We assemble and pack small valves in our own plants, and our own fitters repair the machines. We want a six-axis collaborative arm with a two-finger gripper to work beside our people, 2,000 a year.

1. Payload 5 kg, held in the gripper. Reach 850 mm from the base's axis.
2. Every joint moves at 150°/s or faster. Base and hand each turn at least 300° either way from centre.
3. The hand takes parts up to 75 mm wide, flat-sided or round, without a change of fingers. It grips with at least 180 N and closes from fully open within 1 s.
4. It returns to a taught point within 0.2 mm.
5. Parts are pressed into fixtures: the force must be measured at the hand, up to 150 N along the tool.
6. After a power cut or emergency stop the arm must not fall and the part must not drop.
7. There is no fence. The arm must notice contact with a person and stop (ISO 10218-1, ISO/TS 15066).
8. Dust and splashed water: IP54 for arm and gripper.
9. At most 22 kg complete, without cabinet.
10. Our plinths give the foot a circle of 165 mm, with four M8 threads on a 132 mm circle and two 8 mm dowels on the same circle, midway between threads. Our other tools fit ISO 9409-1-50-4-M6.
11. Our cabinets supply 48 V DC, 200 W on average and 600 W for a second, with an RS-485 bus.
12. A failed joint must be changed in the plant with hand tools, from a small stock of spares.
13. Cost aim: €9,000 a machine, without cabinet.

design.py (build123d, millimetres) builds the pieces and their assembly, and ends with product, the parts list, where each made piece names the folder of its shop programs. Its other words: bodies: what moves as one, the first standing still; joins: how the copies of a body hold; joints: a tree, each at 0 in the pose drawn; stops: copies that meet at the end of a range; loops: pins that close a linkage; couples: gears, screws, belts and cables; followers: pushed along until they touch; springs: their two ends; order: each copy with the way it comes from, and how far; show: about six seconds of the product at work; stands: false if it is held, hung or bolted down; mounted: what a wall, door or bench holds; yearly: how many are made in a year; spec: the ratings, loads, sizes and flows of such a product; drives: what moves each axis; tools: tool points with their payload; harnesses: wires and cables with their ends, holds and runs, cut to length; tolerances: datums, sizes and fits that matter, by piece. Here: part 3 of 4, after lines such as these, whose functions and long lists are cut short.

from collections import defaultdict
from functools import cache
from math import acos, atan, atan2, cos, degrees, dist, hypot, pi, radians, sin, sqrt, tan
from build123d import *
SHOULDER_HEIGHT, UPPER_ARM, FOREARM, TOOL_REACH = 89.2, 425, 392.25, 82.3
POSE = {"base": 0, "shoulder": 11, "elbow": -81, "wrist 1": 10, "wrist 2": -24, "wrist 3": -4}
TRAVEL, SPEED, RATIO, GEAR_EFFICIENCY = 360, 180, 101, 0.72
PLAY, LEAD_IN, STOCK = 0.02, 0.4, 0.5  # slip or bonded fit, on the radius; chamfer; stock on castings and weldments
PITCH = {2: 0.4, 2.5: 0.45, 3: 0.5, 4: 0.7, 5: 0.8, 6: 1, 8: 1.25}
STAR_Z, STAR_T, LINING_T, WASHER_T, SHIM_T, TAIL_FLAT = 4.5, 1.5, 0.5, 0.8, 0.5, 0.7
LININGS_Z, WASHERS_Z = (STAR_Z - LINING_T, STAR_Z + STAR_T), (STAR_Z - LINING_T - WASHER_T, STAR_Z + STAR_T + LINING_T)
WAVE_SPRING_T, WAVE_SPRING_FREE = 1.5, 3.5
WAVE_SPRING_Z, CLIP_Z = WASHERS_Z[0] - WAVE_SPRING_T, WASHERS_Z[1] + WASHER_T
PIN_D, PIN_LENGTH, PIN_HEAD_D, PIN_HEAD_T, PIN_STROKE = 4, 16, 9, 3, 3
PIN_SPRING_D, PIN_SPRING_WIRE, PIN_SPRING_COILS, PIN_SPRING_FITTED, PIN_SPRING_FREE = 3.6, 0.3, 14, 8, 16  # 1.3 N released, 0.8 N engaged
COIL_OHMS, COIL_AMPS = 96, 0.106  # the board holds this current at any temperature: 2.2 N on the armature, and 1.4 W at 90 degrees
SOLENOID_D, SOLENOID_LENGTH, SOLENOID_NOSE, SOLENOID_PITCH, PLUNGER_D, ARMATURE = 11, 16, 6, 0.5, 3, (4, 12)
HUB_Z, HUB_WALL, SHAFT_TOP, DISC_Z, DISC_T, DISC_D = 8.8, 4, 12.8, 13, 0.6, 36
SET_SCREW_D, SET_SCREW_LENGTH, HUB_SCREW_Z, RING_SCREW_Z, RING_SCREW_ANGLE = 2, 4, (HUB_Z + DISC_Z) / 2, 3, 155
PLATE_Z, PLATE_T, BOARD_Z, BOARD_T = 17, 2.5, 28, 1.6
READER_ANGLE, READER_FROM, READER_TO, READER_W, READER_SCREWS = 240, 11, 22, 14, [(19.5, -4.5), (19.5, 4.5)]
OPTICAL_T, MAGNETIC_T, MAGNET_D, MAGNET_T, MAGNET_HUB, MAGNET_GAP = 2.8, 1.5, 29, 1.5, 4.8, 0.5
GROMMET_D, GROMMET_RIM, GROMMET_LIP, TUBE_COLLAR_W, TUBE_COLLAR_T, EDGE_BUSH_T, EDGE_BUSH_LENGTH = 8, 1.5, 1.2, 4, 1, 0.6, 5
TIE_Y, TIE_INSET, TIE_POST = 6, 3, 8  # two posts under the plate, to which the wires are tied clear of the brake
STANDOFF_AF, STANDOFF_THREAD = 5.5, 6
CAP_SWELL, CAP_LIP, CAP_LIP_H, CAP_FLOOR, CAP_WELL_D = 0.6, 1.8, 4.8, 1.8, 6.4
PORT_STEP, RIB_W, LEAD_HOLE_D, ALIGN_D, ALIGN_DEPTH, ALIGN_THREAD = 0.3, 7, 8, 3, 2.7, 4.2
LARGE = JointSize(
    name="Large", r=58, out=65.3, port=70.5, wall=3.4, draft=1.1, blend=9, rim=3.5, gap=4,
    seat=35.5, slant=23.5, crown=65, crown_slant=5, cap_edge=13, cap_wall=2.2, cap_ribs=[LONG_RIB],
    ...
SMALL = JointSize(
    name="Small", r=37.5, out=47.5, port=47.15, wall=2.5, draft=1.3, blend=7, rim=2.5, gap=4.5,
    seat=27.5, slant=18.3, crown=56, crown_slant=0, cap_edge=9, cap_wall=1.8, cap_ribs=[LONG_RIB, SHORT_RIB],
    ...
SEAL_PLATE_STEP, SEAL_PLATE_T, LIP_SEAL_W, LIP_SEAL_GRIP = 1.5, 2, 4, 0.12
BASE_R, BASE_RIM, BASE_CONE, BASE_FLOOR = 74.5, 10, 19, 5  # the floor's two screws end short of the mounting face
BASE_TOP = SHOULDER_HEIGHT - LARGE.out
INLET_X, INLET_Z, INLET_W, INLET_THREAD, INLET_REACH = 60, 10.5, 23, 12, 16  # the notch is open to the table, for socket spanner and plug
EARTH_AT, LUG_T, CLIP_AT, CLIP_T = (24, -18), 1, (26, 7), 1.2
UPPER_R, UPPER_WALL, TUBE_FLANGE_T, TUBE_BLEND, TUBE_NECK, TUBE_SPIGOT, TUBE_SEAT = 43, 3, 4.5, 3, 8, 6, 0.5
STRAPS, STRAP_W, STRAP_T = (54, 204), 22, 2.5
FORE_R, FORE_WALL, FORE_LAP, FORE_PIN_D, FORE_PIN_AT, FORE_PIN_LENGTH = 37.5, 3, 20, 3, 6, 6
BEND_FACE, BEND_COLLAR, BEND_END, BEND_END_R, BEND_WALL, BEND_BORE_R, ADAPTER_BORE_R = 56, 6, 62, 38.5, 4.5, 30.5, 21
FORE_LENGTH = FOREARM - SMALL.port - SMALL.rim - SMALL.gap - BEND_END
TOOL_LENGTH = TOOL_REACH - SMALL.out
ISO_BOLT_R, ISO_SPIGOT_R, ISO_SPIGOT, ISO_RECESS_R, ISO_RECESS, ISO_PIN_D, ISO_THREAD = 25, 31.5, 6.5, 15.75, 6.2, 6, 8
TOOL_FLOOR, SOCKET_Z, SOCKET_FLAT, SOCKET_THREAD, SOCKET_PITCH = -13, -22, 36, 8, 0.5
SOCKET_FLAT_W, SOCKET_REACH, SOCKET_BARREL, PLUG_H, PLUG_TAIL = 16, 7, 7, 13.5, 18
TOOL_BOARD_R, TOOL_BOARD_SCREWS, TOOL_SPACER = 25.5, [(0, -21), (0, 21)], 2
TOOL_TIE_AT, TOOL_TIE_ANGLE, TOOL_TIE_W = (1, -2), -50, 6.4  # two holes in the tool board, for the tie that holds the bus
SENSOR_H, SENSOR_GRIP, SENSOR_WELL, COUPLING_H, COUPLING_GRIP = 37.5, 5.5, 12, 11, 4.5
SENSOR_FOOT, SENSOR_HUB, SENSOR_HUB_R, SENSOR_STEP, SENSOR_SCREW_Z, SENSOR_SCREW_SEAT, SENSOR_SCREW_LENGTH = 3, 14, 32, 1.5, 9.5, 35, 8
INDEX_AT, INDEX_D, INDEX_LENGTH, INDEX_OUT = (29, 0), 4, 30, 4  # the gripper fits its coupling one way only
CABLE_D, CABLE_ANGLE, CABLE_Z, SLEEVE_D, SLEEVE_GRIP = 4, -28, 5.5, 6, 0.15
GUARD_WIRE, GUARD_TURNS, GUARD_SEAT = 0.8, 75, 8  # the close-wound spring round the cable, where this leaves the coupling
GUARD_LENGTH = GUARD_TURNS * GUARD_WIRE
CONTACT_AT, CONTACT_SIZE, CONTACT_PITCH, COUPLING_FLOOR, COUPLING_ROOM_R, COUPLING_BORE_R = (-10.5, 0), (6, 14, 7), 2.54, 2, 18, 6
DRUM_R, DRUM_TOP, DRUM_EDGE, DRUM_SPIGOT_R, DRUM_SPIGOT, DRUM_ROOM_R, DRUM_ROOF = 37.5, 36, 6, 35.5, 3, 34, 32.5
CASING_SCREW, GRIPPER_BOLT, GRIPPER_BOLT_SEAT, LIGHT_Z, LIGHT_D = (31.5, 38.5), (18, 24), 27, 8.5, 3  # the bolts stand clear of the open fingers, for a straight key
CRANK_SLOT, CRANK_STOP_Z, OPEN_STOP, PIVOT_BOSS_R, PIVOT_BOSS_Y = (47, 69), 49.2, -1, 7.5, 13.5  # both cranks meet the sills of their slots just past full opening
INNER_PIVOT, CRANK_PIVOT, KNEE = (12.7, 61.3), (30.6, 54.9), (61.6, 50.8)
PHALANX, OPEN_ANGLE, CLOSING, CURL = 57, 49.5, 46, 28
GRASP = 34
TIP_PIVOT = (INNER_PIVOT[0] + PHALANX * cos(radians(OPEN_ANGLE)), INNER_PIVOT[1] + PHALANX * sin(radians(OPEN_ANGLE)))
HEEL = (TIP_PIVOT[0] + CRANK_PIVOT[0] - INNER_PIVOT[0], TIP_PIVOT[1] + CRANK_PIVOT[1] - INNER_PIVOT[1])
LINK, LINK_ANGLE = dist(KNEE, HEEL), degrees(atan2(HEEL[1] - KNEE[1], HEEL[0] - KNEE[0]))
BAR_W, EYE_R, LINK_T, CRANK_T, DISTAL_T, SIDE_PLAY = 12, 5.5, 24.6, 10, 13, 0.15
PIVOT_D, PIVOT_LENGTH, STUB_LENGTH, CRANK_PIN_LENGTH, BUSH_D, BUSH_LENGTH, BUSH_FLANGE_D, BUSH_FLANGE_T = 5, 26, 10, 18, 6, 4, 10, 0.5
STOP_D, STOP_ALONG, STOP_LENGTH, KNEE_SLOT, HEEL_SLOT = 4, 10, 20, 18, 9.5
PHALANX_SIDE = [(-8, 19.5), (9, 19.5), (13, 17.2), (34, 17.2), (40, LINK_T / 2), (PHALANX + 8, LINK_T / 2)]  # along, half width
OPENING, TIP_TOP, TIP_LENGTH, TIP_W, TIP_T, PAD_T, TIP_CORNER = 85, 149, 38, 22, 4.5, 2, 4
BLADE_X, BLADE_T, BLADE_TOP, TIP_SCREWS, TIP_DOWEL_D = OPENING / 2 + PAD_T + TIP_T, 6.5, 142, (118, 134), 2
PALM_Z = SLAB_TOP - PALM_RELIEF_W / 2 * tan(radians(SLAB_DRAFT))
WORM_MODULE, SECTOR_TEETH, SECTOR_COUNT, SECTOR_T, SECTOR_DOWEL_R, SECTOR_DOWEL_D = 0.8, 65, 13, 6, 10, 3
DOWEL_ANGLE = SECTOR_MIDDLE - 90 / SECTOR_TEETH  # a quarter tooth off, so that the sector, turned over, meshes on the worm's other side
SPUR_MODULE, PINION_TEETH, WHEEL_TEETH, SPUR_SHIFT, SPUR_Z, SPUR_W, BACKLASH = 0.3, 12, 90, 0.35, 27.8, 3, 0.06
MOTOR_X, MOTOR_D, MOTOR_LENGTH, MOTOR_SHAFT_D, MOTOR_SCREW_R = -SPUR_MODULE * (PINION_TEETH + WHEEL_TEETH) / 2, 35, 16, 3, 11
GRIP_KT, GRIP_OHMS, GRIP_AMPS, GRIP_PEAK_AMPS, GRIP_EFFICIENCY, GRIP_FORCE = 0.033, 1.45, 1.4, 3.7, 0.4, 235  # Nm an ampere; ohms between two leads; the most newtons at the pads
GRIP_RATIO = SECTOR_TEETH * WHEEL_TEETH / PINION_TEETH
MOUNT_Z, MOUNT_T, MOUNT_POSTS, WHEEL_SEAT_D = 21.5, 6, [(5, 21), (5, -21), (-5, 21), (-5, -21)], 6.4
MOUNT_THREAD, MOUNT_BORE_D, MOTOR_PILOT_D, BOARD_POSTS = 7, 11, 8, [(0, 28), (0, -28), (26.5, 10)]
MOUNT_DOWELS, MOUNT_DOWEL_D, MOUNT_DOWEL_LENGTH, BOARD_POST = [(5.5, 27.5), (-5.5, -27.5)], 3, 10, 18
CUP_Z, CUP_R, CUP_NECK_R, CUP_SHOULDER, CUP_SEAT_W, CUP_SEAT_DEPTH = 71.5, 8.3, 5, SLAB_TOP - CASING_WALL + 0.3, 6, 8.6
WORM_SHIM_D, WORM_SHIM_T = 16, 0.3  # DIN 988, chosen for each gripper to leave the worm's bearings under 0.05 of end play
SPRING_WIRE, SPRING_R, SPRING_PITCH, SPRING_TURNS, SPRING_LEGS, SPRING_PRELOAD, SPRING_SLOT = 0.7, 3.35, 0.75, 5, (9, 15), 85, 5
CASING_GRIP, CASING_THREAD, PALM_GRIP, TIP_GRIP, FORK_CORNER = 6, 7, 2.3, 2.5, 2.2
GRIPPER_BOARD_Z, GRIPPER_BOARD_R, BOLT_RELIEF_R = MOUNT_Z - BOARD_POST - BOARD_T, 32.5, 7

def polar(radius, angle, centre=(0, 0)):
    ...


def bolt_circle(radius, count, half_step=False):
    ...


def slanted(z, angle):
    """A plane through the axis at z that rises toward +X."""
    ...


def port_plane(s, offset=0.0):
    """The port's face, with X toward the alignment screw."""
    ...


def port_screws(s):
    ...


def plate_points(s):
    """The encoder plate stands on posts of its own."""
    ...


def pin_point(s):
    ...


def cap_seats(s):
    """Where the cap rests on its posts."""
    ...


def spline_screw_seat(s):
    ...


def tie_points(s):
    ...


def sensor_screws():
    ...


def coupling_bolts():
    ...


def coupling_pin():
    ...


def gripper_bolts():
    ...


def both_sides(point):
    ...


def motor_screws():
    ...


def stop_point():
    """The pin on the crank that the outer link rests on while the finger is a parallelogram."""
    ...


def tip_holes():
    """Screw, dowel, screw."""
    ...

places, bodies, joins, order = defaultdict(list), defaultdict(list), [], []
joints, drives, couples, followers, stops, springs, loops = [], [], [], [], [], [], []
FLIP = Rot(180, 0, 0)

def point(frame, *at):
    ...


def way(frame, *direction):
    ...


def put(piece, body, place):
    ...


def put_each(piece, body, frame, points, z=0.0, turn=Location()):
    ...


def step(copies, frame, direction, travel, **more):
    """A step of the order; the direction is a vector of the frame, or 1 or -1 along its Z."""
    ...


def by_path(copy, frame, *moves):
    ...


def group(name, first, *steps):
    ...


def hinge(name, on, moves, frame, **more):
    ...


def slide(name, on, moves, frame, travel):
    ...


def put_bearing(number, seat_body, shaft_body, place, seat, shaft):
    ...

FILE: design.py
class Module:
    """One joint, built aside. Its housing stands at frame on the body case; its output flange locks onto the port at mate, on the body output."""

    def __init__(m, name, s, frame, case, mate, output):
        m.name, m.s, m.frame, m.mate = name, s, frame, mate
        rotor, brake, out, size = f"{name} rotor", f"{name} brake", mate * Pos(0, 0, s.out), s.name
        deck, pin = frame * Pos(0, 0, s.deck), frame * Pos(*pin_point(s), s.deck)
        readers, back = frame * Rot(0, 0, READER_ANGLE), frame * Rot(0, 0, 180)  # the set screws face the low side of the rim
        posts = [frame * Rot(0, 0, angle) * Pos(s.post_r, 0, 0) for angle in s.posts]

        m.housing, m.stator = put(f"{size} housing", case, frame), put(f"{size} stator", case, frame)
        shaft, magnets, key, hub = (put(f"{size} {piece}", rotor, back) for piece in ("rotor shaft", "magnet rotor", "shaft key", "encoder hub"))
        m.flange, tube = put(f"{size} output flange", output, out), put(f"{size} wire tube", output, out)
        rear = put_bearing(s.bearing, case, rotor, frame * Pos(0, 0, s.roof), m.housing, shaft)
        front = put_bearing(s.bearing, output, rotor, frame * Pos(0, 0, s.front_z - s.bearing_w), m.flange, shaft)
        carrier, lip = put(f"{size} seal plate", case, frame), put(f"{size} lip seal", case, frame * Pos(0, 0, s.gear_top))
        front_lip, liner = put(f"{size} front seal", output, out * Pos(0, 0, s.front_seal_z + s.front_seal_w) * FLIP), put(f"{size} edge bush", output, out * Pos(0, 0, s.tube_foot))
        flex, cam = put(f"{size} flexspline", case, frame), put(f"{size} wave generator", rotor, back)
        gear = [flex, cam, put(f"{size} roller bearing outer", case, frame), put(f"{size} roller bearing inner", output, out), put(f"{size} circular spline", output, out)]
        gear_screws = put_each(f"Screw M{s.screw}x{s.gear_screw_length}", case, frame, bolt_circle(s.gear_screw_r, s.screws), s.outer_ring_z, FLIP)
        spline_screws = put_each(f"Screw M{s.screw}x{s.spline_screw_length}", output, out, bolt_circle(s.spline_screw_r, s.screws, half_step=True), spline_screw_seat(s), FLIP)
        shim = put(f"{size} shim ring", rotor, deck * Pos(0, 0, WAVE_SPRING_Z - SHIM_T))
        wave = put(f"{size} wave spring", rotor, deck * Pos(0, 0, WAVE_SPRING_Z))
        washers = [put(f"{size} brake washer", rotor, back * Pos(0, 0, s.deck + z)) for z in WASHERS_Z]
        linings = [put(f"{size} brake lining", rotor, deck * Pos(0, 0, z)) for z in LININGS_Z]
        star = put(f"{size} brake star", f"{name} star", deck * Pos(0, 0, STAR_Z) * Rot(0, 0, s.pin_angle))
        clip = put(f"{size} snap ring", rotor, back * Pos(0, 0, s.deck + CLIP_Z))
        disc = put(f"{size} code disc", rotor, deck * Pos(0, 0, DISC_Z))
        spring = put("Brake spring", case, pin * Pos(0, 0, -PIN_LENGTH - PIN_SPRING_FITTED))
        catch = put("Brake pin", f"{brake} pin", pin)
        m.solenoid, plunger = put("Solenoid", case, pin * Pos(0, 0, PLATE_Z + PLATE_T)), put("Solenoid plunger", brake, pin * Pos(0, 0, PLATE_Z + PLATE_T))
        m.plate, bush = put(f"{size} encoder plate", case, deck * Pos(0, 0, PLATE_Z)), put(f"{size} tube bush", case, deck * Pos(0, 0, PLATE_Z))
        m.tie_posts = put_each(f"Standoff {TIE_POST}", case, deck, tie_points(s), PLATE_Z, FLIP)
        nuts = put_each("Nut M3", case, frame, tie_points(s), s.plate_top)
        m.optical = put("Optical read head", case, readers * Pos(0, 0, s.deck + PLATE_Z - OPTICAL_T))
        m.magnetic = put("Magnetic read head", case, readers * Pos(0, 0, s.plate_top))
        head_screws = put_each("Screw M2x6", case, readers, READER_SCREWS, s.plate_top + MAGNETIC_T)
        ring_place = frame * Pos(0, 0, s.magnet_z) * Rot(0, 0, RING_SCREW_ANGLE)
        magnet_ring = put(f"{size} encoder ring", output, ring_place)
        hub_screw, ring_screw = (put(f"Set screw M{SET_SCREW_D}x{SET_SCREW_LENGTH}", body, tip * Pos(SET_SCREW_LENGTH, 0, 0) * Rot(0, 90, 0))
                                 for body, tip in ((rotor, back * Pos(s.flat, 0, s.deck + HUB_SCREW_Z)), (output, ring_place * Pos(s.ring_seat_d / 2 - PLAY, 0, RING_SCREW_Z))))
        m.board, m.grommet = (put(f"{size} {piece}", case, frame * Pos(0, 0, s.board_z)) for piece in ("drive board", "wire grommet"))
        plate_posts = [put(f"Standoff {PLATE_Z}", case, deck * Rot(0, 0, angle) * Pos(s.post_r, 0, 0)) for angle in s.plate_posts]
        plate_screws = put_each("Button screw M3x8", case, frame, plate_points(s), s.plate_top)
        low = [put(f"Standoff {BOARD_Z}", case, post * Pos(0, 0, s.deck)) for post in posts]
        high = [put(f"Standoff {length}", case, post * Pos(0, 0, s.board_top)) for post, length in zip(posts, s.posts.values())]
        gasket_, cap_ = put(f"{size} cap gasket", case, frame * Location(slanted(s.spigot_top, s.slant)) * Pos(tan(radians(s.slant)), 0, 0)), put(f"{size} cap", case, frame)
        cap_screws = [put("Cap screw", case, frame * Pos(x, y, z + CAP_FLOOR)) for x, y, z in cap_seats(s)]
        m.preset, m.seals = connection(s, mate, output)
        m.closing = [step(gasket_, frame, 1, 80), step(cap_, frame, 1, 80), step(cap_screws, frame, 1, 30)]

        joins.extend([[m.stator, m.housing, "glue"], [magnets, shaft, "glue"], [cam, shaft, "glue"], [carrier, m.housing, "glue"], [lip, carrier, "press"],
                      [tube, m.flange, "glue"], [clip, shaft, "snap"], [disc, hub, "glue"], [bush, m.plate, "press"],
                      [front_lip, m.flange, "press"], [liner, tube, "press"], [m.grommet, m.board, "snap"], *[[*pair, "glue"] for pair in zip(linings, washers)]])
        lined = [group(f"{name} {side} brake washer", washers[k], step(linings[k], frame, 1 - 2 * k, 10)) for k, side in enumerate(("lower", "upper"))]
        spindle = group(f"{name} spindle", shaft, step(magnets, frame, 1, 60), step(rear, frame, 1, 40), step(key, back, (1, 0, 0), 10))
        shield = group(f"{name} seal", carrier, step(lip, frame, 1, 10))
        flange = group(f"{name} output", m.flange, step(front_lip, frame, 1, 20), step(tube, frame, -1, 130), step(liner, frame, -1, 10))
        sensors = group(f"{name} encoder plate", m.plate, step(bush, frame, 1, 10), step(m.magnetic, frame, 1, 10), step(m.optical, frame, -1, 10),
                        step(head_screws, frame, 1, 15), step([m.solenoid, plunger], frame, 1, 30), step(m.tie_posts, frame, -1, 10), step(nuts, frame, 1, 10))
        m.unit = group(f"{name} joint", m.housing, *[step(copies, frame, -1, 140) for copies in (m.stator, spindle, shield, gear, gear_screws, front, flange, spline_screws)],
                       *[step(copies, frame, 1, 80) for copies in (spring, catch, shim, wave, lined[0], star, lined[1], clip, hub, disc)], step(hub_screw, back, (1, 0, 0), s.r),
                       *[step(copies, frame, 1, 80) for copies in (plate_posts, low, sensors, plate_screws, magnet_ring)], step(ring_screw, ring_place, (1, 0, 0), s.r),
                       *[step(copies, frame, 1, 80) for copies in (m.board, m.grommet, high)])

        outward = case in ("shoulder link", "upper arm") and name != "elbow"
        # The range is the controller's, which also keeps the links apart: the elbow is free for about 160 degrees each way.
        hinge(name, *((output, case) if outward else (case, output)), frame, range=[-TRAVEL - POSE[name], TRAVEL - POSE[name]])
        hinge(rotor, case, rotor, frame)
        hinge(f"{name} brake slip", rotor, f"{name} star", frame, holds_by=[linings[0], star])
        slide(brake, case, brake, pin, PIN_STROKE)
        slide(f"{brake} pin", case, f"{brake} pin", pin, PIN_STROKE)
        followers.append({"joint": f"{brake} pin", "between": [catch, plunger], "toward": 1})
        couples.append({"follows": rotor, "drive": name, "ratio": -RATIO if outward else RATIO, "between": [cam, gear[-1]], "unit": True})
        drives.append({"joint": name, "by": [m.stator, magnets], "rated": s.rated, "peak": s.peak, "speed": SPEED, "brake": True})
        drives.append({"joint": brake, "by": [m.solenoid, plunger], "rated": 2.2, "peak": 4, "speed": 100})
        stops.extend([{"joint": brake, "at": end, "between": [plunger, m.solenoid]} for end in (0, PIN_STROKE)])
        springs.append({"copy": spring, "from": [case, point(pin, 0, 0, -PIN_LENGTH - PIN_SPRING_FITTED)], "to": [f"{brake} pin", point(pin, 0, 0, -PIN_LENGTH)]})


def connection(s, mate, body):
    """The steps round a twist lock: presetting its screws in the port, and closing its gap."""
    screws = [put(f"Hex screw M{s.screw}x{s.screw_length}", body, mate * Pos(x, y, s.rim)) for x, y in port_screws(s)]
    bands = [put(f"{s.name} {piece}", body, mate * Pos(0, 0, s.rim)) for piece in ("slide ring", "flat seal")]
    return step(screws, mate, 1, 20), [{"put": [band], "in_place": "opened"} for band in bands]  # the seal is stretched over the housing beforehand


def twist_on(copies, s, mate, side):
    """Side 1: the flange comes to the port; -1: the port comes to the flange."""
    return step(copies, mate, side, 15, turn={"at": point(mate, 0, 0, 0), "axis": way(mate, 0, 0, 1), "angle": -side * s.twist})


def align(s, mate, body):
    place = mate * Pos(s.r - PORT_STEP, 0, -ALIGN_DEPTH) * Rot(0, 90, 0)
    return step(put(f"Alignment screw M3x{s.align_length}", body, place), place, 1, 40)


def port_of(s, frame):
    return frame * Location(port_plane(s))


def with_port_at(s, mate):
    return mate * Location(port_plane(s)).inverse()


# ---------------------------------------------------------------- the chain of frames, from the table to the fingers
BASE = Rot(0, 0, 90)
BASE_PORT = BASE * Pos(0, 0, BASE_TOP)
AXIS_1 = Pos(0, 0, SHOULDER_HEIGHT) * Rot(0, 0, 180 + POSE["base"])
AXIS_2 = port_of(LARGE, AXIS_1) * Pos(0, 0, LARGE.out) * Rot(0, 0, 180 + POSE["shoulder"])
AXIS_3 = AXIS_2 * Pos(UPPER_ARM, 0, 0) * Rot(0, 0, 180)
BEND_PORT = AXIS_3 * Pos(0, 0, LARGE.face) * Rot(0, 0, 180 + POSE["elbow"])
BEND = BEND_PORT * Pos(0, 0, -BEND_FACE)
AXIS_4 = BEND * Pos(FOREARM, 0, 0) * Rot(0, 180, 0)
AXIS_5 = with_port_at(SMALL, AXIS_4 * Pos(0, 0, SMALL.face) * Rot(0, 0, 180 + POSE["wrist 1"]))
AXIS_6 = with_port_at(SMALL, AXIS_5 * Pos(0, 0, SMALL.face) * Rot(0, 0, 90 + POSE["wrist 2"]))
TOOL = AXIS_6 * Pos(0, 0, -TOOL_REACH) * Rot(0, 0, POSE["wrist 3"]) * FLIP
TOOL_PORT = TOOL * Pos(0, 0, -TOOL_LENGTH) * FLIP
SENSOR = TOOL * Rot(0, 0, 90)
COUPLING = SENSOR * Pos(0, 0, SENSOR_H)
GRIPPER = COUPLING * Pos(0, 0, COUPLING_H)

# ---------------------------------------------------------------- arm
base_plate = put("Base plate", "base", BASE)
j1 = Module("base", LARGE, AXIS_1, "shoulder link", BASE_PORT, "base")
j2 = Module("shoulder", LARGE, AXIS_2, "upper arm", port_of(LARGE, AXIS_1), "shoulder link")
j3 = Module("elbow", LARGE, AXIS_3, "upper arm", BEND_PORT, "forearm")
j4 = Module("wrist 1", SMALL, AXIS_4, "forearm", port_of(SMALL, AXIS_5), "wrist link 1")
j5 = Module("wrist 2", SMALL, AXIS_5, "wrist link 1", port_of(SMALL, AXIS_6), "wrist link 2")
j6 = Module("wrist 3", SMALL, AXIS_6, "wrist link 2", TOOL_PORT, "tool")
modules = [j1, j2, j3, j4, j5, j6]

INLET = BASE * Pos(INLET_X, 0, INLET_Z) * Rot(0, 90, 0) * Rot(0, 0, 90)
inlet = put("Base socket", "base", INLET)
bus_clip = put("Cable clip", "base", BASE * Pos(*CLIP_AT, BASE_FLOOR))
floor_screws = [put("Button screw M3x5", "base", BASE * Pos(*at, BASE_FLOOR + grip)) for at, grip in ((EARTH_AT, LUG_T), (CLIP_AT, CLIP_T))]
shoulder = group("base and shoulder", j1.unit, j2.preset, twist_on(j2.unit, LARGE, j2.mate, 1), align(LARGE, j2.mate, "shoulder link"), *j2.seals)

TUBE_ENDS = [port_of(LARGE, AXIS_2), port_of(LARGE, AXIS_3)]
upper_tube = put("Upper tube", "upper arm", TUBE_ENDS[0] * Pos(0, 0, TUBE_FLANGE_T + TUBE_NECK))
tube_flanges = [put("Tube flange", "upper arm", end * Pos(0, 0, LARGE.out)) for end in TUBE_ENDS]
tube_screws = [[by_path(put("Screw M4x12", "upper arm", end * Pos(x, y, TUBE_FLANGE_T)), end, (0, 0, 40), (3 * x, 3 * y, 0)) for x, y in port_screws(LARGE)] for end in TUBE_ENDS]
straps = [put("Strap", "upper arm", TUBE_ENDS[0] * Pos(0, 0, z)) for z in STRAPS]
joins += [[flange, upper_tube, "weld"] for flange in tube_flanges]
joins += [[strap, upper_tube, "tie"] for strap in straps]  # hook and loop, wound on itself
upper = group("upper tube", upper_tube, *[step(flange, end, -1, 20) for flange, end in zip(tube_flanges, TUBE_ENDS)])

FORE, WRIST_PORT = BEND * Pos(BEND_END, 0, 0) * Rot(0, 90, 0), port_of(SMALL, AXIS_4)
elbow_bend, fore_tube = put("Elbow bend", "forearm", BEND), put("Forearm tube", "forearm", FORE)
adapter = put("Wrist adapter", "forearm", WRIST_PORT * Pos(0, 0, SMALL.out))
pinning = []
for side in (1, -1):
    pins = [put(f"Dowel {FORE_PIN_D}x{FORE_PIN_LENGTH}", "forearm", FORE * Pos(0, side * FORE_R, z) * Rot(side * 90, 0, 0)) for z in (FORE_PIN_AT, FORE_LENGTH - FORE_PIN_AT)]
    pinning.append(step(pins, FORE, (0, side, 0), 10))
    joins += [[pin, fore_tube, "press"] for pin in pins]
joins += [[fore_tube, elbow_bend, "glue"], [adapter, fore_tube, "glue"]]
forearm = group("forearm tube", elbow_bend, step(fore_tube, FORE, 1, 30), step(adapter, FORE, 1, 30), *pinning, j3.preset)
wrist_preset, wrist_seals = connection(SMALL, WRIST_PORT, "forearm")
ELBOW_SCREW = BEND_PORT * Pos(LARGE.r, 0, -ALIGN_DEPTH) * Rot(0, 90, 0)

SOCKET, TOOL_BOARD = TOOL * Pos(SOCKET_FLAT, 0, SOCKET_Z) * Rot(0, 90, 0) * Rot(0, 0, 90), TOOL * Pos(0, 0, TOOL_FLOOR) * FLIP
tool_flange, tool_socket = put("Tool flange", "tool", TOOL), put("Tool socket", "tool", SOCKET)
tool_board = put("Tool board", "tool", TOOL_BOARD * Pos(0, 0, TOOL_SPACER))
tool = group("tool flange", tool_flange, step(put_each("Board spacer", "tool", TOOL_BOARD, TOOL_BOARD_SCREWS), TOOL_BOARD, 1, 30), step(tool_board, TOOL_BOARD, 1, 30),
             step(put_each("Button screw M3x8", "tool", TOOL_BOARD, TOOL_BOARD_SCREWS, TOOL_SPACER + BOARD_T), TOOL_BOARD, 1, 30), step(tool_socket, SOCKET, 1, 15), j6.preset)

for module, preset in ((j4, wrist_preset), (j5, j4.preset), (j6, j5.preset)):
    next(g for g in order if "@" + g["group"] == module.unit)["steps"].append(preset)

# ---------------------------------------------------------------- gripper drive
MOTOR = GRIPPER * Pos(MOTOR_X, 0, MOUNT_Z)
front_casing, rear_casing = put("Front casing", "tool", GRIPPER), put("Rear casing", "tool", GRIPPER * Rot(0, 0, 180))
mount, cup = put("Motor mount", "tool", GRIPPER * Pos(0, 0, MOUNT_Z)), put("Bearing cup", "tool", GRIPPER)
motor, motor_rotor = put("Gripper motor", "tool", MOTOR), put("Gripper rotor", "gripper rotor", MOTOR)
pinion = put("Pinion", "gripper rotor", GRIPPER * Pos(MOTOR_X, 0, SPUR_Z))
worm, wheel = put("Worm shaft", "worm", GRIPPER), put("Spur wheel", "worm", GRIPPER * Pos(0, 0, SPUR_Z) * Rot(0, 0, 180 / WHEEL_TEETH))
# Two angular contact bearings, face to face: the lower takes the worm's thrust in opening, the upper in closing.
foot_bearing = put_bearing("705", "tool", "worm", GRIPPER * Pos(0, 0, MOUNT_Z + MOUNT_T) * FLIP, mount, worm)
head_bearing = put_bearing("705", "tool", "worm", GRIPPER * Pos(0, 0, CUP_Z), cup, worm)
worm_shim = put("Worm shim", "tool", GRIPPER * Pos(0, 0, CUP_SHOULDER - WORM_SHIM_T))
gripper_board = put("Gripper board", "tool", GRIPPER * Pos(0, 0, GRIPPER_BOARD_Z))
light = put("Light pipe", "tool", GRIPPER * Pos(0, DRUM_R, LIGHT_Z) * Rot(90, 0, 0))
index_pin = put(f"Dowel {INDEX_D}x{INDEX_LENGTH}", "tool", GRIPPER * Pos(*INDEX_AT, -INDEX_OUT))
mount_dowels = put_each(f"Dowel {MOUNT_DOWEL_D}x{MOUNT_DOWEL_LENGTH}", "tool", GRIPPER, MOUNT_DOWELS, MOUNT_Z)
joins += [[pinion, motor_rotor, "glue"], [wheel, worm, "press"], [light, front_casing, "glue"], *[[pin, mount, "press"] for pin in (index_pin, *mount_dowels)]]
worm_drive = group("worm drive", mount, step([motor, motor_rotor], GRIPPER, -1, 20), step(put_each("Screw M2.5x6", "tool", GRIPPER, motor_screws(), MOUNT_Z + MOUNT_T / 2), GRIPPER, 1, 15),
                   step(index_pin, GRIPPER, -1, 20), step(pinion, GRIPPER, 1, 10), step(foot_bearing, GRIPPER, 1, 15),
                   step(group("worm", worm, step(wheel, GRIPPER, -1, 15), step(head_bearing, GRIPPER, 1, 10), step(cup, GRIPPER, 1, 10), step(worm_shim, GRIPPER, 1, 10)), GRIPPER, 1, 15))
hinge("worm", "tool", "worm", GRIPPER)
hinge("gripper rotor", "tool", "gripper rotor", MOTOR)

# ---------------------------------------------------------------- fingers
crank_units, finger_steps, sectors = [], [], []
for side, turn in (("right", 0), ("left", 180)):
    F = GRIPPER * Rot(0, 0, turn) * Location(Plane.XZ)
    at_crank, at_knee, at_heel, at_inner, at_tip = (F * Pos(*p) for p in (CRANK_PIVOT, KNEE, HEEL, INNER_PIVOT, TIP_PIVOT))
    crank_body, link_body, tip_body, inner_body = (f"{side} {part}" for part in ("crank", "outer link", "fingertip", "inner phalanx"))
    pad_place = F * Pos(OPENING / 2 + PAD_T, TIP_TOP - TIP_LENGTH) * Rot(0, -90, 0) * Rot(0, 0, 90)

    def pin_through(d, length, body, place, into):
        pin = put(f"Dowel {d}x{length}", body, place * Pos(0, 0, -length / 2))
        joins.append([pin, into, "press"])
        return pin

    def bushes(body, place, inner_face, seats, piece="Pivot bush"):
        pair = [put(piece, body, place * flip * Pos(0, 0, inner_face)) for flip in (Location(), FLIP)]
        joins.extend([bush, seat, "press"] for bush, seat in zip(pair, seats))
        return pair

    crank, sector = put("Crank", crank_body, at_crank), put("Worm sector", crank_body, at_crank * Rot(0, 0, DOWEL_ANGLE) * Rot(turn, 0, 0) * Rot(0, 0, -DOWEL_ANGLE))
    link, distal = put("Outer link", link_body, at_knee * Rot(0, 0, LINK_ANGLE)), put("Distal phalanx", tip_body, F)
    phalanx = put("Inner phalanx", inner_body, at_inner * Rot(0, 0, OPEN_ANGLE))
    fingertip, pad = put("Fingertip", tip_body, pad_place), put("Finger pad", tip_body, pad_place)
    spring = put("Finger spring", link_body, at_heel * Rot(0, 0, LINK_ANGLE - 90))
    halves = (rear_casing, front_casing) if side == "right" else (front_casing, rear_casing)
    casing_bushes = [bushes("tool", at_crank, CRANK_T / 2 + SIDE_PLAY, halves), bushes("tool", at_inner, PIVOT_BOSS_Y - BUSH_LENGTH, halves, "Flanged bush")]
    knee_bushes = bushes(crank_body, at_knee, CRANK_T / 2 - BUSH_LENGTH, (crank, crank))
    tip_bushes = [bushes(tip_body, place, DISTAL_T / 2 - BUSH_LENGTH, (distal, distal)) for place in (at_tip, at_heel)]
    stop_pin = pin_through(STOP_D, STOP_LENGTH, crank_body, F * Pos(*stop_point()), crank)
    crank_pins = [pin_through(PIVOT_D, CRANK_PIN_LENGTH, crank_body, at_crank, crank), stop_pin,
                  pin_through(SECTOR_DOWEL_D, CRANK_T, crank_body, at_crank * Pos(*polar(SECTOR_DOWEL_R, DOWEL_ANGLE)), crank)]
    stubs = [pin_through(PIVOT_D, STUB_LENGTH, inner_body, at_inner * Pos(0, 0, k * (PHALANX_SIDE[0][1] - STUB_LENGTH / 2)), phalanx) for k in (1, -1)]
    tip_dowel = pin_through(TIP_DOWEL_D, 10, tip_body, pad_place * Pos(*tip_holes()[1], -(TIP_T + BLADE_T) / 2), distal)
    joins.extend([[pad, fingertip, "overmould"], *[[pin, sector, "press"] for pin in crank_pins if pin != stop_pin]])
    sectors.append(sector)
    crank_units.append((group(crank_body, crank, step(sector, F, (-1, 0, 0), 30), step(crank_pins, F, 1, 30), step(knee_bushes[0], F, 1, 15), step(knee_bushes[1], F, -1, 15)),
                        {half: [pair[k] for pair in casing_bushes] for k, half in enumerate(halves)}))
    padded = group(f"{side} pad", fingertip, {"put": [pad], "in_place": "poured"})
    tip_unit = group(tip_body, distal, *[step([pair[k] for pair in tip_bushes], F, 1 - 2 * k, 10) for k in (0, 1)], step(tip_dowel, pad_place, -1, 15), step(padded, pad_place, 1, 10),
                     step(put_each("Screw M3x6", tip_body, pad_place, tip_holes()[::2], -TIP_T - TIP_GRIP, FLIP), pad_place, -1, 15), step(spring, F, (0, -1, 0), 20))
    finger_steps += [step(phalanx, F, (*polar(1, OPEN_ANGLE), 0), 45), step(stubs[0], F, 1, 15), step(stubs[1], F, -1, 15),
                     step(tip_unit, F, (1, 1, 0), 30), step(pin_through(PIVOT_D, PIVOT_LENGTH, inner_body, at_tip, phalanx), F, 1, 30),
                     step(link, F, (*polar(1, LINK_ANGLE - 90), 0), 25), step([pin_through(PIVOT_D, PIVOT_LENGTH, link_body, place, link) for place in (at_knee, at_heel)], F, 1, 30)]

    hinge(*(("grip", "tool", crank_body, at_crank) if side == "right" else ("left grip", "tool", crank_body, at_crank)), **({"range": [OPEN_STOP, CLOSING]} if side == "right" else {}))
    hinge(f"{side} curl", crank_body, link_body, at_knee * FLIP, range=[0, CURL], after={"grip": GRASP})  # the object curls the finger, until the distal phalanx meets the link's web
    hinge(f"{side} heel", link_body, tip_body, at_heel)
    hinge(f"{side} knuckle", "tool", inner_body, at_inner)
    loops.append({"between": [tip_body, inner_body], "at": point(at_tip, 0, 0, 0), "axis": way(F, 0, 0, 1)})
    followers.append({"joint": f"{side} curl", "between": [link, stop_pin], "toward": -1})
    springs.append({"copy": spring, "from": [link_body, point(at_heel * Rot(0, 0, LINK_ANGLE - 90), SPRING_R, -SPRING_LEGS[1], 0)], "to": [tip_body, point(at_heel, -SPRING_LEGS[0], SPRING_R, 0)]})

couples += [{"follows": "worm", "drive": "grip", "ratio": SECTOR_TEETH, "between": [worm, sectors[0]]},
            {"follows": "left grip", "drive": "worm", "ratio": 1 / SECTOR_TEETH, "between": [sectors[1], worm]},
            {"follows": "gripper rotor", "drive": "worm", "ratio": -WHEEL_TEETH / PINION_TEETH, "between": [pinion, wheel]}]
stops.append({"joint": "grip", "at": OPEN_STOP, "between": ["Crank-1", front_casing]})
# For both cranks together. The gears run in MoS2 grease: the peak gives 210 N at the pads, and 235 N with a run-in worm. 80 degrees a second are 6500 rpm at the motor.
grip_rated, grip_peak = (round(GRIP_KT * amps * GRIP_RATIO * GRIP_EFFICIENCY, 1) for amps in (GRIP_AMPS, GRIP_PEAK_AMPS))
drives.append({"joint": "grip", "by": [motor, motor_rotor], "rated": grip_rated, "peak": grip_peak, "speed": 80, "brake": True})  # no brake: the worm locks itself

half_bushes = {half: [bush for _, seats in crank_units for bush in seats[half]] for half in (rear_casing, front_casing)}
front_half = group("front casing", front_casing, step(half_bushes[front_casing][::2], GRIPPER, (0, -1, 0), 20), step([*half_bushes[front_casing][1::2], light], GRIPPER, (0, 1, 0), 10))
# The throated sectors meet the worm from its sides, in a jig, and go into the casing with it.
gear_train = group("gear train", worm_drive, *[step(unit, GRIPPER, (side, 0, 0), 30) for (unit, _), side in zip(crank_units, (1, -1))])
gripper = group(
    "gripper", rear_casing, step(half_bushes[rear_casing][::2], GRIPPER, (0, 1, 0), 20), step(half_bushes[rear_casing][1::2], GRIPPER, (0, -1, 0), 10),
    step(gear_train, GRIPPER, (0, 1, 0), 50), step(front_half, GRIPPER, (0, 1, 0), 50),
    step([put("Screw M3x12", "tool", GRIPPER * Pos(x, CASING_GRIP, z) * Rot(-90, 0, 0)) for x, z in both_sides(CASING_SCREW)], GRIPPER, (0, 1, 0), 40),
    step(mount_dowels, GRIPPER, -1, 40), step(put_each("Screw M3x12", "tool", GRIPPER, MOUNT_POSTS, MOUNT_Z, FLIP), GRIPPER, -1, 40),
    step(put_each(f"Standoff {BOARD_POST}", "tool", GRIPPER, BOARD_POSTS, MOUNT_Z, FLIP), GRIPPER, -1, 40), step(gripper_board, GRIPPER, -1, 20),
    step(put_each("Button screw M3x6", "tool", GRIPPER, BOARD_POSTS, GRIPPER_BOARD_Z, FLIP), GRIPPER, -1, 20),
    step(put("Palm pad", "tool", GRIPPER * Pos(0, 0, PALM_Z) * Rot(90, 0, 0)), GRIPPER, 1, 15), step(put("Button screw M3x8", "tool", GRIPPER * Pos(0, 0, PALM_Z + PALM_GRIP)), GRIPPER, 1, 15),
    *finger_steps)

# ---------------------------------------------------------------- sensor and coupling
SLEEVE = COUPLING * Rot(0, 0, CABLE_ANGLE) * Pos(DRUM_R, 0, CABLE_Z) * Rot(0, 90, 0)
sensor, coupling, sleeve = put("Force sensor", "tool", SENSOR), put("Coupling", "tool", COUPLING), put("Cable sleeve", "tool", SLEEVE)
guard = put("Cable guard", "tool", SLEEVE)
contacts, tool_plug = put("Contact block", "tool", COUPLING * Pos(*CONTACT_AT, COUPLING_FLOOR)), put("Tool plug", "tool", SOCKET)
tool_dowel = put(f"Dowel {ISO_PIN_D}x12", "tool", TOOL * Pos(ISO_BOLT_R, 0, -6))
sensor_plate, sensor_dowel = put("Sensor plate", "tool", SENSOR), put(f"Dowel {ISO_PIN_D}x12", "tool", COUPLING * Pos(*coupling_pin(), -6))
joins += [[sleeve, coupling, "press"], [guard, coupling, "glue"], [contacts, coupling, "glue"]]
wired_coupling = group("wired coupling", coupling, step(sleeve, SLEEVE, 1, 25), step(guard, SLEEVE, 1, 15), step(contacts, TOOL, 1, 20))

# ---------------------------------------------------------------- from the base outward
order += [
    {"put": [base_plate]}, step(bus_clip, BASE, 1, 30), step(floor_screws, BASE, 1, 30), step(inlet, INLET, 1, 40), j1.preset,
    twist_on(shoulder, LARGE, j1.mate, 1), align(LARGE, j1.mate, "base"), *j1.seals,
    step(upper, TUBE_ENDS[0], 1, 20), align(LARGE, TUBE_ENDS[0], "upper arm"), *tube_screws[0],
    step(j3.unit, TUBE_ENDS[1], -1, 20), align(LARGE, TUBE_ENDS[1], "upper arm"), *tube_screws[1],
    twist_on(forearm, LARGE, j3.mate, -1), step(put("Button screw M3x16", "forearm", ELBOW_SCREW), ELBOW_SCREW, 1, 20), *j3.seals,
    twist_on(j4.unit, SMALL, WRIST_PORT, -1), align(SMALL, WRIST_PORT, "forearm"), *wrist_seals,
    twist_on(j5.unit, SMALL, j4.mate, -1), align(SMALL, j4.mate, "wrist link 1"), *j4.seals,
    twist_on(j6.unit, SMALL, j5.mate, -1), align(SMALL, j5.mate, "wrist link 2"), *j5.seals,
    twist_on(tool, SMALL, j6.mate, -1), align(SMALL, j6.mate, "tool"), *j6.seals,
    *[closing for module in modules for closing in module.closing],
    step(tool_dowel, TOOL, 1, 15), step(sensor_plate, TOOL, 1, 15), step(put_each("Screw M6x12", "tool", SENSOR, bolt_circle(ISO_BOLT_R, 4, half_step=True), SENSOR_GRIP), TOOL, 1, 50),
    step(sensor, TOOL, 1, 20), *[step(put(f"Button screw M4x{SENSOR_SCREW_LENGTH}", "tool", SENSOR * seat), SENSOR * seat, 1, 15) for seat in sensor_screws()],
    step(sensor_dowel, TOOL, 1, 15), step(wired_coupling, TOOL, 1, 15), step(put_each("Screw M6x12", "tool", COUPLING, coupling_bolts(), COUPLING_GRIP), TOOL, 1, 30), step(tool_plug, SOCKET, 1, 8),
    step(gripper, TOOL, 1, 20), step(put_each("Screw M5x35", "tool", GRIPPER, gripper_bolts(), GRIPPER_BOLT_SEAT), TOOL, 1, 60),
    *[{"put": [strap], "in_place": "wound"} for strap in straps]]

# 48 V, 4.2 A (12.5 A for a second), the RS-485 joint bus and earth come from the control box to the base socket; supply and bus go on from drive board to drive board.
# Fuses: 6.3 A slow in the box, for the AWG20 wires; 3 A slow on the elbow's board, for all beyond it; 0.2 A slow on each board, for its solenoid.
# Earth ends on a screw in the base plate; the 48 V are a protective extra-low voltage, which needs no earth wire across the joints. GND is earthed in the box and nowhere else:
# each board meets its housing only through 1 megohm and 10 nF, so that no supply current passes bearings or earth wire.
# The box holds the brake resistor and the stop button, which slows the arm and then cuts the 48 V. A solenoid is fed through three switches in series: its peak-and-hold driver's,
# the monitor's, and one that opens by itself under 41 V. The motors give back 38 V at full speed, so that a falling arm can't hold its pins out.
# When the 48 V fail, each drive board also shorts its motor's windings, which slows the fall.
# Two step-down converters on each drive board make 12 V, 0.1 A for its gate drivers and 3.3 V, 0.2 A for controller and encoders.
#   motor: three half bridges, J3;  motor encoder: timer inputs, J4;  output encoder: SSI, J5;  brake solenoid: J6
# Supply and bus are twisted into a star quad, one turn in 30 mm: the data pair lies on one diagonal and the supply on the other, so that neither couples into the other.
# Each motor's three leads are twisted too. The quad crosses each joint unjacketed, in thin-wall wires of 0.05 strands, held at both ends; a full turn shears a strand by 0.15%.
# The tool board makes 24 V, 0.6 A (1 A at peaks) for the tool socket. The wrist cable takes this and RS-485 to the coupling's contact block,
# which feeds the force sensor and the gripper board; the gripper's motor and Hall sensors hang on that board's J2 and J3.
harnesses = []
BUS = [("+48V", "red"), ("GND", "black"), ("BUS_A", "white"), ("BUS_B", "green")]
TOOL_PINS = [("TOOL_A", "white"), ("TOOL_B", "brown"), ("IN_1", "green"), ("IN_0", "yellow"), ("+24V", "grey"), ("OUT_1", "pink"), ("OUT_0", "blue"), ("GND", "red")]
THREADED = {"fitted_in_place": True}  # the wires are threaded first, and then put into their housing
TOOL_AMPS, SIGNAL_AMPS, GRIPPER_PINS = 0.6, 0.02, (5, 8, 1, 2)


def header(board, ref, **more):
    return {"board": board, "ref": ref, **more}


def wire_end(copy, by, frame, at, out, row=(0, 1, 0), **more):
    return {"on": copy, "by": by, "at": point(frame, *at), "out": way(frame, *out), "row": way(frame, *row), **more}


def twisted(via):
    return {"via": via, "cover": "twisted"}


def harness(name, after, first, last, run, wires, holds=None, lay=list):
    """Wires (net, size and colour, amps) from pin to like pin; they lie loose unless lay is twisted."""
    harnesses.append({"name": name, "after": after, "ends": {"a": first, "b": last}, "holds": holds or {}, "runs": [lay(["a", *run, "b"])],
                      "wires": [[net, f"a.{k + 1}", f"b.{k + 1}", kind, amps] for k, (net, kind, amps) in enumerate(wires)]})
    return harnesses[-1]


def bus_harness(*layout):
    """Round the quad, supply and data wires lie in turn."""
    quad = harness(*layout, lay=twisted)
    plus, minus, data_a, data_b = quad["wires"]
    quad["wires"] = [plus, data_a, minus, data_b]
    return quad


def bus_wires(power, data, amps):
    return [(net, f"{power if k < 2 else data} PTFE flex {colour}", amps if k < 2 else SIGNAL_AMPS) for k, (net, colour) in enumerate(BUS)]


def thin_wires(*nets, amps=SIGNAL_AMPS):
    return [(net, f"AWG30 PTFE {colour}", amps) for net, colour in zip(nets, ("red", "black", "white", "green", "yellow"))]


def tie(m, post):
    """Post 0 holds the motor leads, post 1 the bus. Both are tied through the port while it is open."""
    x, y = tie_points(m.s)[post]
    return {"tie": m.tie_posts[post], "at": point(m.frame, x + STANDOFF_AF / 2 + 2.1, y, m.s.deck + PLATE_Z - TIE_POST / 2), "along": way(m.frame, 0, 0, 1)}


def grommet(m, after):
    return {"by": m.grommet, "at": point(m.frame, 0, 0, m.s.board_z + BOARD_T / 2), "along": way(m.frame, 0, 0, 1), "after": after}


def past_brake(m, y=TIE_Y):
    return point(m.frame, m.s.plate_flat + 3, y, m.s.deck)


def through_tube(m):
    """From the output's end to the board."""
    return [point(m.frame, 0, 0, z) for z in (m.s.tube_foot - 1, 0, m.s.deck)]


def ring_of_pins(frame, z, radius, count):
    return {str(k + 1): point(frame, x, y, z) for k, (x, y) in enumerate(bolt_circle(radius, count))}


for m in modules:
    s, readers, solenoid = m.s, m.frame * Rot(0, 0, READER_ANGLE), m.frame * Rot(0, 0, m.s.pin_angle)
    gauge, pitch, run = ("AWG16", 2.1, [30, "tie", 34]) if s is LARGE else ("AWG24", 1.5, [27, past_brake(m, -TIE_Y / 2), "tie", 25])
    harness(f"{m.name} motor", m.board, wire_end(m.stator, "lead", m.frame, (s.stator_r - 2, 0, s.lead_z), (1, 0, 0), pitch=pitch), header(m.board, "J3", **THREADED), run,
            [(net, f"{gauge} PTFE {colour}", s.motor_amps) for net, colour in zip("UVW", ("yellow", "blue", "brown"))], {"tie": tie(m, 0)}, twisted)
    harness(f"{m.name} motor encoder", m.board, wire_end(m.optical, "lead", readers, (READER_TO, 3.5, s.deck + PLATE_Z - OPTICAL_T + 0.8), (1, 0, 0), pitch=0.8),
            header(m.board, "J4"), [29, point(readers, 33, 3.5, s.plate_top + 3)], thin_wires("+3V3", "GND", "ENC_A", "ENC_B", "ENC_Z"))
    harness(f"{m.name} output encoder", m.board, wire_end(m.magnetic, "lead", readers, (READER_TO, -3.5, s.plate_top + 1), (1, 0, 0), pitch=0.8),
            header(m.board, "J5"), [24, point(readers, 32, -3.5, s.plate_top + 6)], thin_wires("+3V3", "GND", "SSI_CLK", "SSI_DATA"))
    harness(f"{m.name} brake", m.board, wire_end(m.solenoid, "lead", solenoid, (s.pin_r - 2.5, 0, s.plate_top + SOLENOID_LENGTH), (0, 0, 1), (1, 0, 0), pitch=1),
            header(m.board, "J6"), [20], thin_wires("COIL_48V", "BRAKE", amps=COIL_AMPS))

feed = bus_harness("base bus", inlet, wire_end(inlet, "lead", INLET, (0, 0, -INLET_REACH), (0, 0, -1), pins=ring_of_pins(INLET, -INLET_REACH, 2.5, 5)),
                   header(j1.board, "J1", after=shoulder, **THREADED),
                   [19, "clip", 158, point(BASE, 10, 0, 8), *through_tube(j1), "grommet", 22], bus_wires("AWG20", "AWG22", 4.2),
                   {"clip": {"by": bus_clip, "at": point(BASE, CLIP_AT[0], 0, BASE_FLOOR + CLIP_T + LARGE.bundle_d / 2), "along": way(BASE, 1, 0, 0)}, "grommet": grommet(j1, shoulder)})
feed["ends"]["earth"] = wire_end(base_plate, "ring M3", BASE, (*EARTH_AT, BASE_FLOOR), (-1, 0, 0), (0, 0, 1))
feed["runs"].append(["a", 52, "earth"])
feed["wires"].append(["PE", "a.5", "earth.1", "AWG20 flex green-yellow"])
bus_harness("shoulder bus", j1.board, header(j1.board, "J2"), header(j2.board, "J1", after=j2.unit, **THREADED), [37, "tie", 171, past_brake(j1), *through_tube(j2), "grommet", 22],
            bus_wires("AWG20", "AWG22", 3.5), {"tie": tie(j1, 1), "grommet": grommet(j2, j2.unit)})
# The slack in the upper tube, where a braid sleeve covers the twisted quad, lets the elbow be held 100 mm off while its end is tied and plugged.
link = bus_harness("upper arm bus", j2.board, header(j2.board, "J2"), header(j3.board, "J2", after=j3.unit, **THREADED), [], bus_wires("AWG20", "AWG22", 2.5),
                   {"low": tie(j2, 1), "high": tie(j3, 1)})
link["runs"] = [twisted(["a", 37, "low"]), {"via": ["low", 460, past_brake(j2), point(TUBE_ENDS[0], 0, 0, 20), *[point(TUBE_ENDS[0], *polar(28, 90 * k), 45 + 24 * k) for k in range(9)],
                                                    point(TUBE_ENDS[1], 0, 0, 20), past_brake(j3), "high"], "cover": "twisted braid"}, twisted(["high", 37, "b"])]
branch = bus_harness("forearm bus", j4.board, header(j4.board, "J2"), header(j3.board, "J1", after=j4.unit, **THREADED),
                     [26, "tie", 540, past_brake(j4), point(WRIST_PORT, 0, 0, 20), point(FORE, 0, 0, 0), point(BEND, 15, 0, 15), *through_tube(j3), "grommet", 23], bus_wires("AWG22", "AWG22", 1.8),
                     {"tie": tie(j4, 1), "grommet": grommet(j3, j4.unit)})
branch["wires"][0][:3] = "+48V>WRIST_48V", "a.1", "b.5"  # the fused pin
for near, far in ((j4, j5), (j5, j6)):
    bus_harness(f"{near.name} bus", far.board, header(far.board, "J2"), header(near.board, "J1", after=far.unit, **THREADED), [26, "tie", 129, past_brake(far), *through_tube(near), "grommet", 14],
                bus_wires("AWG24", "AWG26", 1.3), {"tie": tie(far, 1), "grommet": grommet(near, far.unit)})
bus_harness("wrist 3 bus", tool_board, header(tool_board, "J1"), header(j6.board, "J1", after=tool, **THREADED),
            [10, "tie", 156, point(TOOL_BOARD, 6, -14, 9), point(TOOL_BOARD, -3, -17, 10), point(TOOL_BOARD, -5, -8, 11), *through_tube(j6), "grommet", 14], bus_wires("AWG24", "AWG26", 0.6),
            {"tie": {"tie": tool_board, "at": point(TOOL_BOARD, *TOOL_TIE_AT, TOOL_SPACER + BOARD_T + 1.8), "along": way(TOOL_BOARD, *polar(1, TOOL_TIE_ANGLE), 0)}, "grommet": grommet(j6, tool)})
harness("tool socket", tool_socket, wire_end(tool_socket, "lead", SOCKET, (0, 0, -SOCKET_REACH), (0, 0, -1), pins=ring_of_pins(SOCKET, -SOCKET_REACH, 1.7, 8)),
        header(tool_board, "J2", **THREADED), [15], [(net, f"AWG28 {colour}", TOOL_AMPS if net in ("+24V", "GND", "OUT_0", "OUT_1") else SIGNAL_AMPS) for net, colour in TOOL_PINS])
for name, ref, side, z, wires in (("motor", "J2", 1, 18.5, [(net, f"AWG24 PTFE {colour}", GRIP_PEAK_AMPS) for net, colour in zip("UVW", ("brown", "orange", "blue"))]),
                                  ("Hall sensors", "J3", -1, 15, thin_wires("+12V", "GND", "HALL_U", "HALL_V", "HALL_W"))):
    harness(f"gripper {name}", worm_drive, wire_end(motor, "lead", MOTOR * Rot(0, 0, 25 * side), (MOTOR_D / 2, 0, z - MOUNT_Z), (1, 0, 0), pitch=1.1),
            header(gripper_board, ref, after=gripper_board), [55, *[point(GRIPPER, x, side * y, z - drop) for x, y, drop in ((14, 13, 0), (21, 5, 2), (22, -4, 7))]], wires)

CUPS = COUPLING * Pos(CONTACT_AT[0] + CONTACT_SIZE[0] / 2, CONTACT_AT[1], CABLE_Z)
cores = [(str(k + 1), str(pin), *TOOL_PINS[pin - 1], TOOL_AMPS if k < 2 else SIGNAL_AMPS) for k, pin in enumerate(GRIPPER_PINS)]
# The coupling is wired on the bench. The sensor's lead is plugged and unlatched while the coupling is held 45 mm off; its slack then lies in a turn round the sensor's well.
service_loop = [point(SENSOR, *polar(11, 60 * k), SENSOR_H - SENSOR_WELL / 2) for k in range(6)]
harnesses.append({
    "name": "wrist cable", "after": contacts,
    "ends": {"plug": wire_end(tool_socket, "M8 8", SOCKET, (PLUG_TAIL, 0, PLUG_H), (1, 0, 0), drawn=tool_plug, after=tool_plug, **THREADED),
             "cups": wire_end(contacts, "solder", CUPS, (0, 0, 0), (1, 0, 0), pitch=CONTACT_PITCH),
             "sensor": wire_end(sensor, "JST GH 4", SENSOR, (1, 1, SENSOR_H - SENSOR_WELL), (0, 0, 1), after=wired_coupling)},
    "holds": {"sleeve": {"by": sleeve, "at": point(SLEEVE, 0, 0, -GUARD_SEAT - 6), "along": way(SLEEVE, 0, 0, 1)}},
    "runs": [["plug", 240, point(SENSOR, 70, -52, -12), point(SENSOR, 115, -58, 15), *[point(SLEEVE, 0, 0, z) for z in (GUARD_LENGTH + 10, GUARD_LENGTH, 0)], "sleeve", 30, "cups"],
             ["cups", 95, point(COUPLING, 0, 0, 0), *service_loop, "sensor"]],
    "cables": [{"kind": "4x0.14 robot cable", "d": CABLE_D, "from": "plug", "to": "cups", "cores": [[net, pin, cup, colour, amps] for cup, pin, net, colour, amps in cores]}],
    "wires": [[net, f"cups.{cup}", f"sensor.{cup}", f"AWG28 {colour}", 0.1] for cup, _, net, colour, _ in cores]})

# ================================================================ the list of pieces
def made(name, material, finish, **more):
    return {name: {"folder": name.lower().replace(" ", "_"), "material": material, "finish": finish, **more}}


def bought(name, what, finish=None, grams=None, **more):
    return {name: {"bought": what, **({"finish": finish} if finish else {}), **({"grams": grams} if grams else {}), **more}}


def thread(male, d, z0, z1, at=(0, 0), pitch=None):
    return {"male": male, "d": d, "pitch": pitch or PITCH[d], "from": [*at, z0], "to": [*at, z1]}


def thread_on(frame, d, z0, z1):
    return {"male": False, "d": d, "pitch": PITCH[d], "from": point(frame, 0, 0, z0), "to": point(frame, 0, 0, z1)}


ALUMINIUM, DIE_CAST, BRIGHT, GREY, BLUE, BLACK = "aluminium 6061-T6", "aluminium A380", "aluminium", "#625e5e paint", "#9fb9de plastic", "#17171a anodised aluminium"
BLACK_PAINT = "#17171a paint"


def module_pieces(s):
    size, g = s.name, s.grams
    gear = f"hollow strain wave reducer size {s.gear}, {RATIO}:1, {s.gear_torque} Nm mean torque, with crossed roller output bearing"
    motor = f"frameless servo motor {2 * s.stator_r:g} mm, for a 48 V bus, {s.motor_torque} Nm at {s.motor_amps} A rms a phase, {s.motor_ohms} ohm, 3100 rpm"
    return (made(f"{size} housing", DIE_CAST, GREY) | made(f"{size} cap", "PC-ABS", BLUE) | made(f"{size} cap gasket", "foam", "black rubber")
            | made(f"{size} output flange", ALUMINIUM, BRIGHT) | made(f"{size} wire tube", ALUMINIUM, BRIGHT) | made(f"{size} rotor shaft", "alloy steel 42CrMo4", "steel")
            | made(f"{size} seal plate", ALUMINIUM, BRIGHT) | made(f"{size} brake star", "spring steel", "steel") | made(f"{size} encoder hub", ALUMINIUM, BRIGHT)
            | made(f"{size} encoder plate", "aluminium 5052-H32", BRIGHT) | made(f"{size} tube bush", "acetal (POM)", "white plastic") | made(f"{size} drive board", "FR4", "green plastic")
            | made(f"{size} brake washer", "spring steel", "steel") | made(f"{size} slide ring", "PTFE", "white plastic", flexible=True) | made(f"{size} flat seal", "rubber NBR", "black rubber")
            | bought(f"{size} flexspline", gear, "steel", g["flex"]) | bought(f"{size} wave generator", gear, "steel", g["cam"])
            | bought(f"{size} circular spline", gear, "steel", g["spline"]) | bought(f"{size} roller bearing outer", gear, "steel", g["outer"])
            | bought(f"{size} roller bearing inner", gear, "steel", g["inner"],
                     threads=[thread(False, s.screw, s.spline_z + s.spline_t, s.spline_z + s.spline_t + 2 * s.screw, at) for at in bolt_circle(s.spline_screw_r, s.screws, half_step=True)])
            | bought(f"{size} stator", motor, "copper", g["stator"]) | bought(f"{size} magnet rotor", motor, "steel", g["rotor"])
            | bought(f"{size} shaft key", f"parallel key DIN 6885 A {s.key}x{s.key}x{s.key_length}", "steel", material="steel C45")
            | bought(f"{size} lip seal", f"radial shaft seal {s.land_d}x{s.lip_seal_d}x{LIP_SEAL_W}", "black rubber", material="rubber NBR")
            | bought(f"{size} front seal", f"radial shaft seal {s.tail_d}x{s.front_seal_d}x{s.front_seal_w}", "black rubber", material="rubber NBR")
            | bought(f"{size} wire grommet", f"split rubber grommet for an {GROMMET_D} mm hole, bore {s.bundle_d}", "black rubber", material="rubber EPDM")
            | bought(f"{size} edge bush", f"nylon edge bush for a {s.tube_bore} mm bore", "white plastic", material="PA6")
            | bought(f"{size} wave spring", f"nested wave spring {s.tail_d}x{s.shim_d}, {WAVE_SPRING_FREE} mm free, {s.brake_force} N at {WAVE_SPRING_T} mm", "blackened steel",
                     material="spring steel")
            | bought(f"{size} brake lining", f"dry friction lining, resin-bonded aramid, friction 0.35 to 0.45, {s.tail_d + 0.2}x{s.washer_d}x{LINING_T}", "brown plastic", material="bakelite")
            | bought(f"{size} shim ring", f"shim ring DIN 988 {s.tail_d}x{s.shim_d}x{SHIM_T}", "steel", material="spring steel")
            | bought(f"{size} snap ring", f"circlip DIN 471 {s.tail_d}x{s.clip_t}", "blackened steel", material="spring steel", flexible=True)
            | bought(f"{size} code disc", f"reflective code disc {DISC_D}x{s.tail_d + 3}, 1250 lines", "chrome", 2)
            | bought(f"{size} encoder ring", f"absolute encoder magnet ring {MAGNET_D}x{s.ring_seat_d}, on a set screw hub", "dark grey plastic", 11,
                     threads=[thread_on(Pos(s.ring_seat_d / 2, 0, RING_SCREW_Z) * Rot(0, 90, 0), SET_SCREW_D, HUB_WALL, 0)])
            | bought(f"Hex screw M{s.screw}x{s.screw_length}", f"hexagon head screw with captive washer M{s.screw}x{s.screw_length}, 10.9", "zinc steel", material="bolt steel 23MnB4",
                     threads=[thread(True, s.screw, 0, -s.screw_length)])
            | bought(f"Alignment screw M3x{s.align_length}", f"ISO4026 M3x{s.align_length}"))


SOLENOID = "tubular push solenoid 12 V 1.5 W, 3 mm stroke, holds 3 N"  # starts with 2 N on a 50 ms pulse of 48 V; a peak-and-hold driver then regulates its current
GRIPPER_MOTOR = (f"outer rotor brushless motor {MOTOR_D}x{MOTOR_LENGTH}, 24 V, 6900 rpm unloaded, {GRIP_KT} Nm/A, {GRIP_OHMS} ohm, "
                 f"{GRIP_AMPS} A rated, {GRIP_PEAK_AMPS} A peak, with Hall sensors and a flat on its shaft")
pieces = (

    module_pieces(LARGE) | module_pieces(SMALL)
    | made("Brake pin", "alloy steel 42CrMo4", "steel") | made("Brake spring", "spring steel", "steel")
    | made("Base plate", ALUMINIUM, BRIGHT) | made("Upper tube", ALUMINIUM, BRIGHT) | made("Tube flange", ALUMINIUM, BRIGHT) | made("Elbow bend", "aluminium A356", GREY)
    | made("Forearm tube", ALUMINIUM, BRIGHT) | made("Wrist adapter", ALUMINIUM, BRIGHT) | made("Tool flange", ALUMINIUM, BRIGHT) | made("Tool board", "FR4", "green plastic")
    | made("Coupling", ALUMINIUM, BLACK) | made("Front casing", DIE_CAST, BLACK_PAINT) | made("Rear casing", DIE_CAST, BLACK_PAINT) | made("Motor mount", ALUMINIUM, BRIGHT)
    | made("Gripper board", "FR4", "green plastic") | made("Pinion", "alloy steel 42CrMo4", "steel") | made("Spur wheel", "alloy steel 42CrMo4", "steel")
    | made("Worm shaft", "case-hardening steel 16MnCr5", "steel") | made("Worm sector", "phosphor bronze", "phosphor bronze") | made("Bearing cup", ALUMINIUM, BRIGHT)
    | made("Palm pad", ALUMINIUM, BLACK) | made("Crank", "aluminium 7075-T6", BLACK) | made("Outer link", ALUMINIUM, BLACK) | made("Inner phalanx", ALUMINIUM, BLACK)
    | made("Distal phalanx", ALUMINIUM, BLACK) | made("Fingertip", ALUMINIUM, BRIGHT) | made("Finger pad", "silicone", "black rubber")
    | made("Finger spring", "spring steel", "steel", flexible=True)
    | bought("Solenoid", SOLENOID, "zinc steel", 9, threads=[thread(True, SOLENOID_NOSE, 0, -PLATE_T - 1, pitch=SOLENOID_PITCH)])
    | bought("Solenoid plunger", SOLENOID, "steel", 2)
    | bought("Optical read head", "reflective incremental encoder read head 3.3 V", "black plastic", 1, threads=[thread(False, 2, OPTICAL_T, 0, at) for at in READER_SCREWS])
    | bought("Magnetic read head", "absolute magnetic encoder read head 3.3 V, 18 bit SSI", "green plastic", 1)
    | bought("Base socket", "M12 hybrid panel socket, IEC 63171-7, two power pins and earth 63 V 16 A, and a screened data pair", "chrome", 16, threads=[thread(True, INLET_THREAD, 0, -INLET_REACH, pitch=1)])
    | bought("Tool socket", "M8 panel socket, 8 pins, 30 V 1.5 A", "chrome", 5,
             threads=[thread(True, SOCKET_THREAD, 0, -SOCKET_REACH, pitch=SOCKET_PITCH), thread(True, SOCKET_THREAD, 2, SOCKET_BARREL, pitch=1)])
    | bought("Tool plug", "M8 angled cable plug, 8 pins, 30 V 1.5 A", "black plastic", 7, threads=[thread(False, SOCKET_THREAD, 2.5, SOCKET_BARREL, pitch=1)])
    | bought("Force sensor", "six-axis force torque sensor 300 N 30 Nm, 24 V 2 W, RS-485", BLACK, 200, material=ALUMINIUM,
             threads=[thread(False, 6, SENSOR_H, SENSOR_H - 10, at) for at in coupling_bolts()])
    | bought("Sensor plate", "mounting plate sold with the force torque sensor, ISO 9409-1-50-4-M6", BLACK, 100, material=ALUMINIUM,
             threads=[thread_on(seat, 4, SENSOR_HUB_R - SENSOR_SCREW_SEAT, -SENSOR_SCREW_LENGTH - 1.5) for seat in sensor_screws()])
    | bought("Contact block", "spring contact block 2x5, 2.54 pitch, 2 A, solder cups, locating pegs", "black plastic", 2)
    | bought("Cable sleeve", "rubber strain relief grommet for 4 mm cable", "black rubber", material="rubber EPDM")
    | bought("Cable guard", f"close-wound spring cable guard {SLEEVE_D}x{GUARD_LENGTH + GUARD_SEAT:g} for {CABLE_D} mm cable", "steel", material="stainless steel 304")
    | bought("Cable clip", f"nylon P-clip for a {LARGE.bundle_d} mm bundle, M3", "white plastic", material="PA6")
    | bought("Gripper motor", GRIPPER_MOTOR, "steel", 58, threads=[thread(False, 2.5, 0, -4, (x - MOTOR_X, y)) for x, y in motor_screws()]) | bought("Gripper rotor", GRIPPER_MOTOR, "steel", 18)
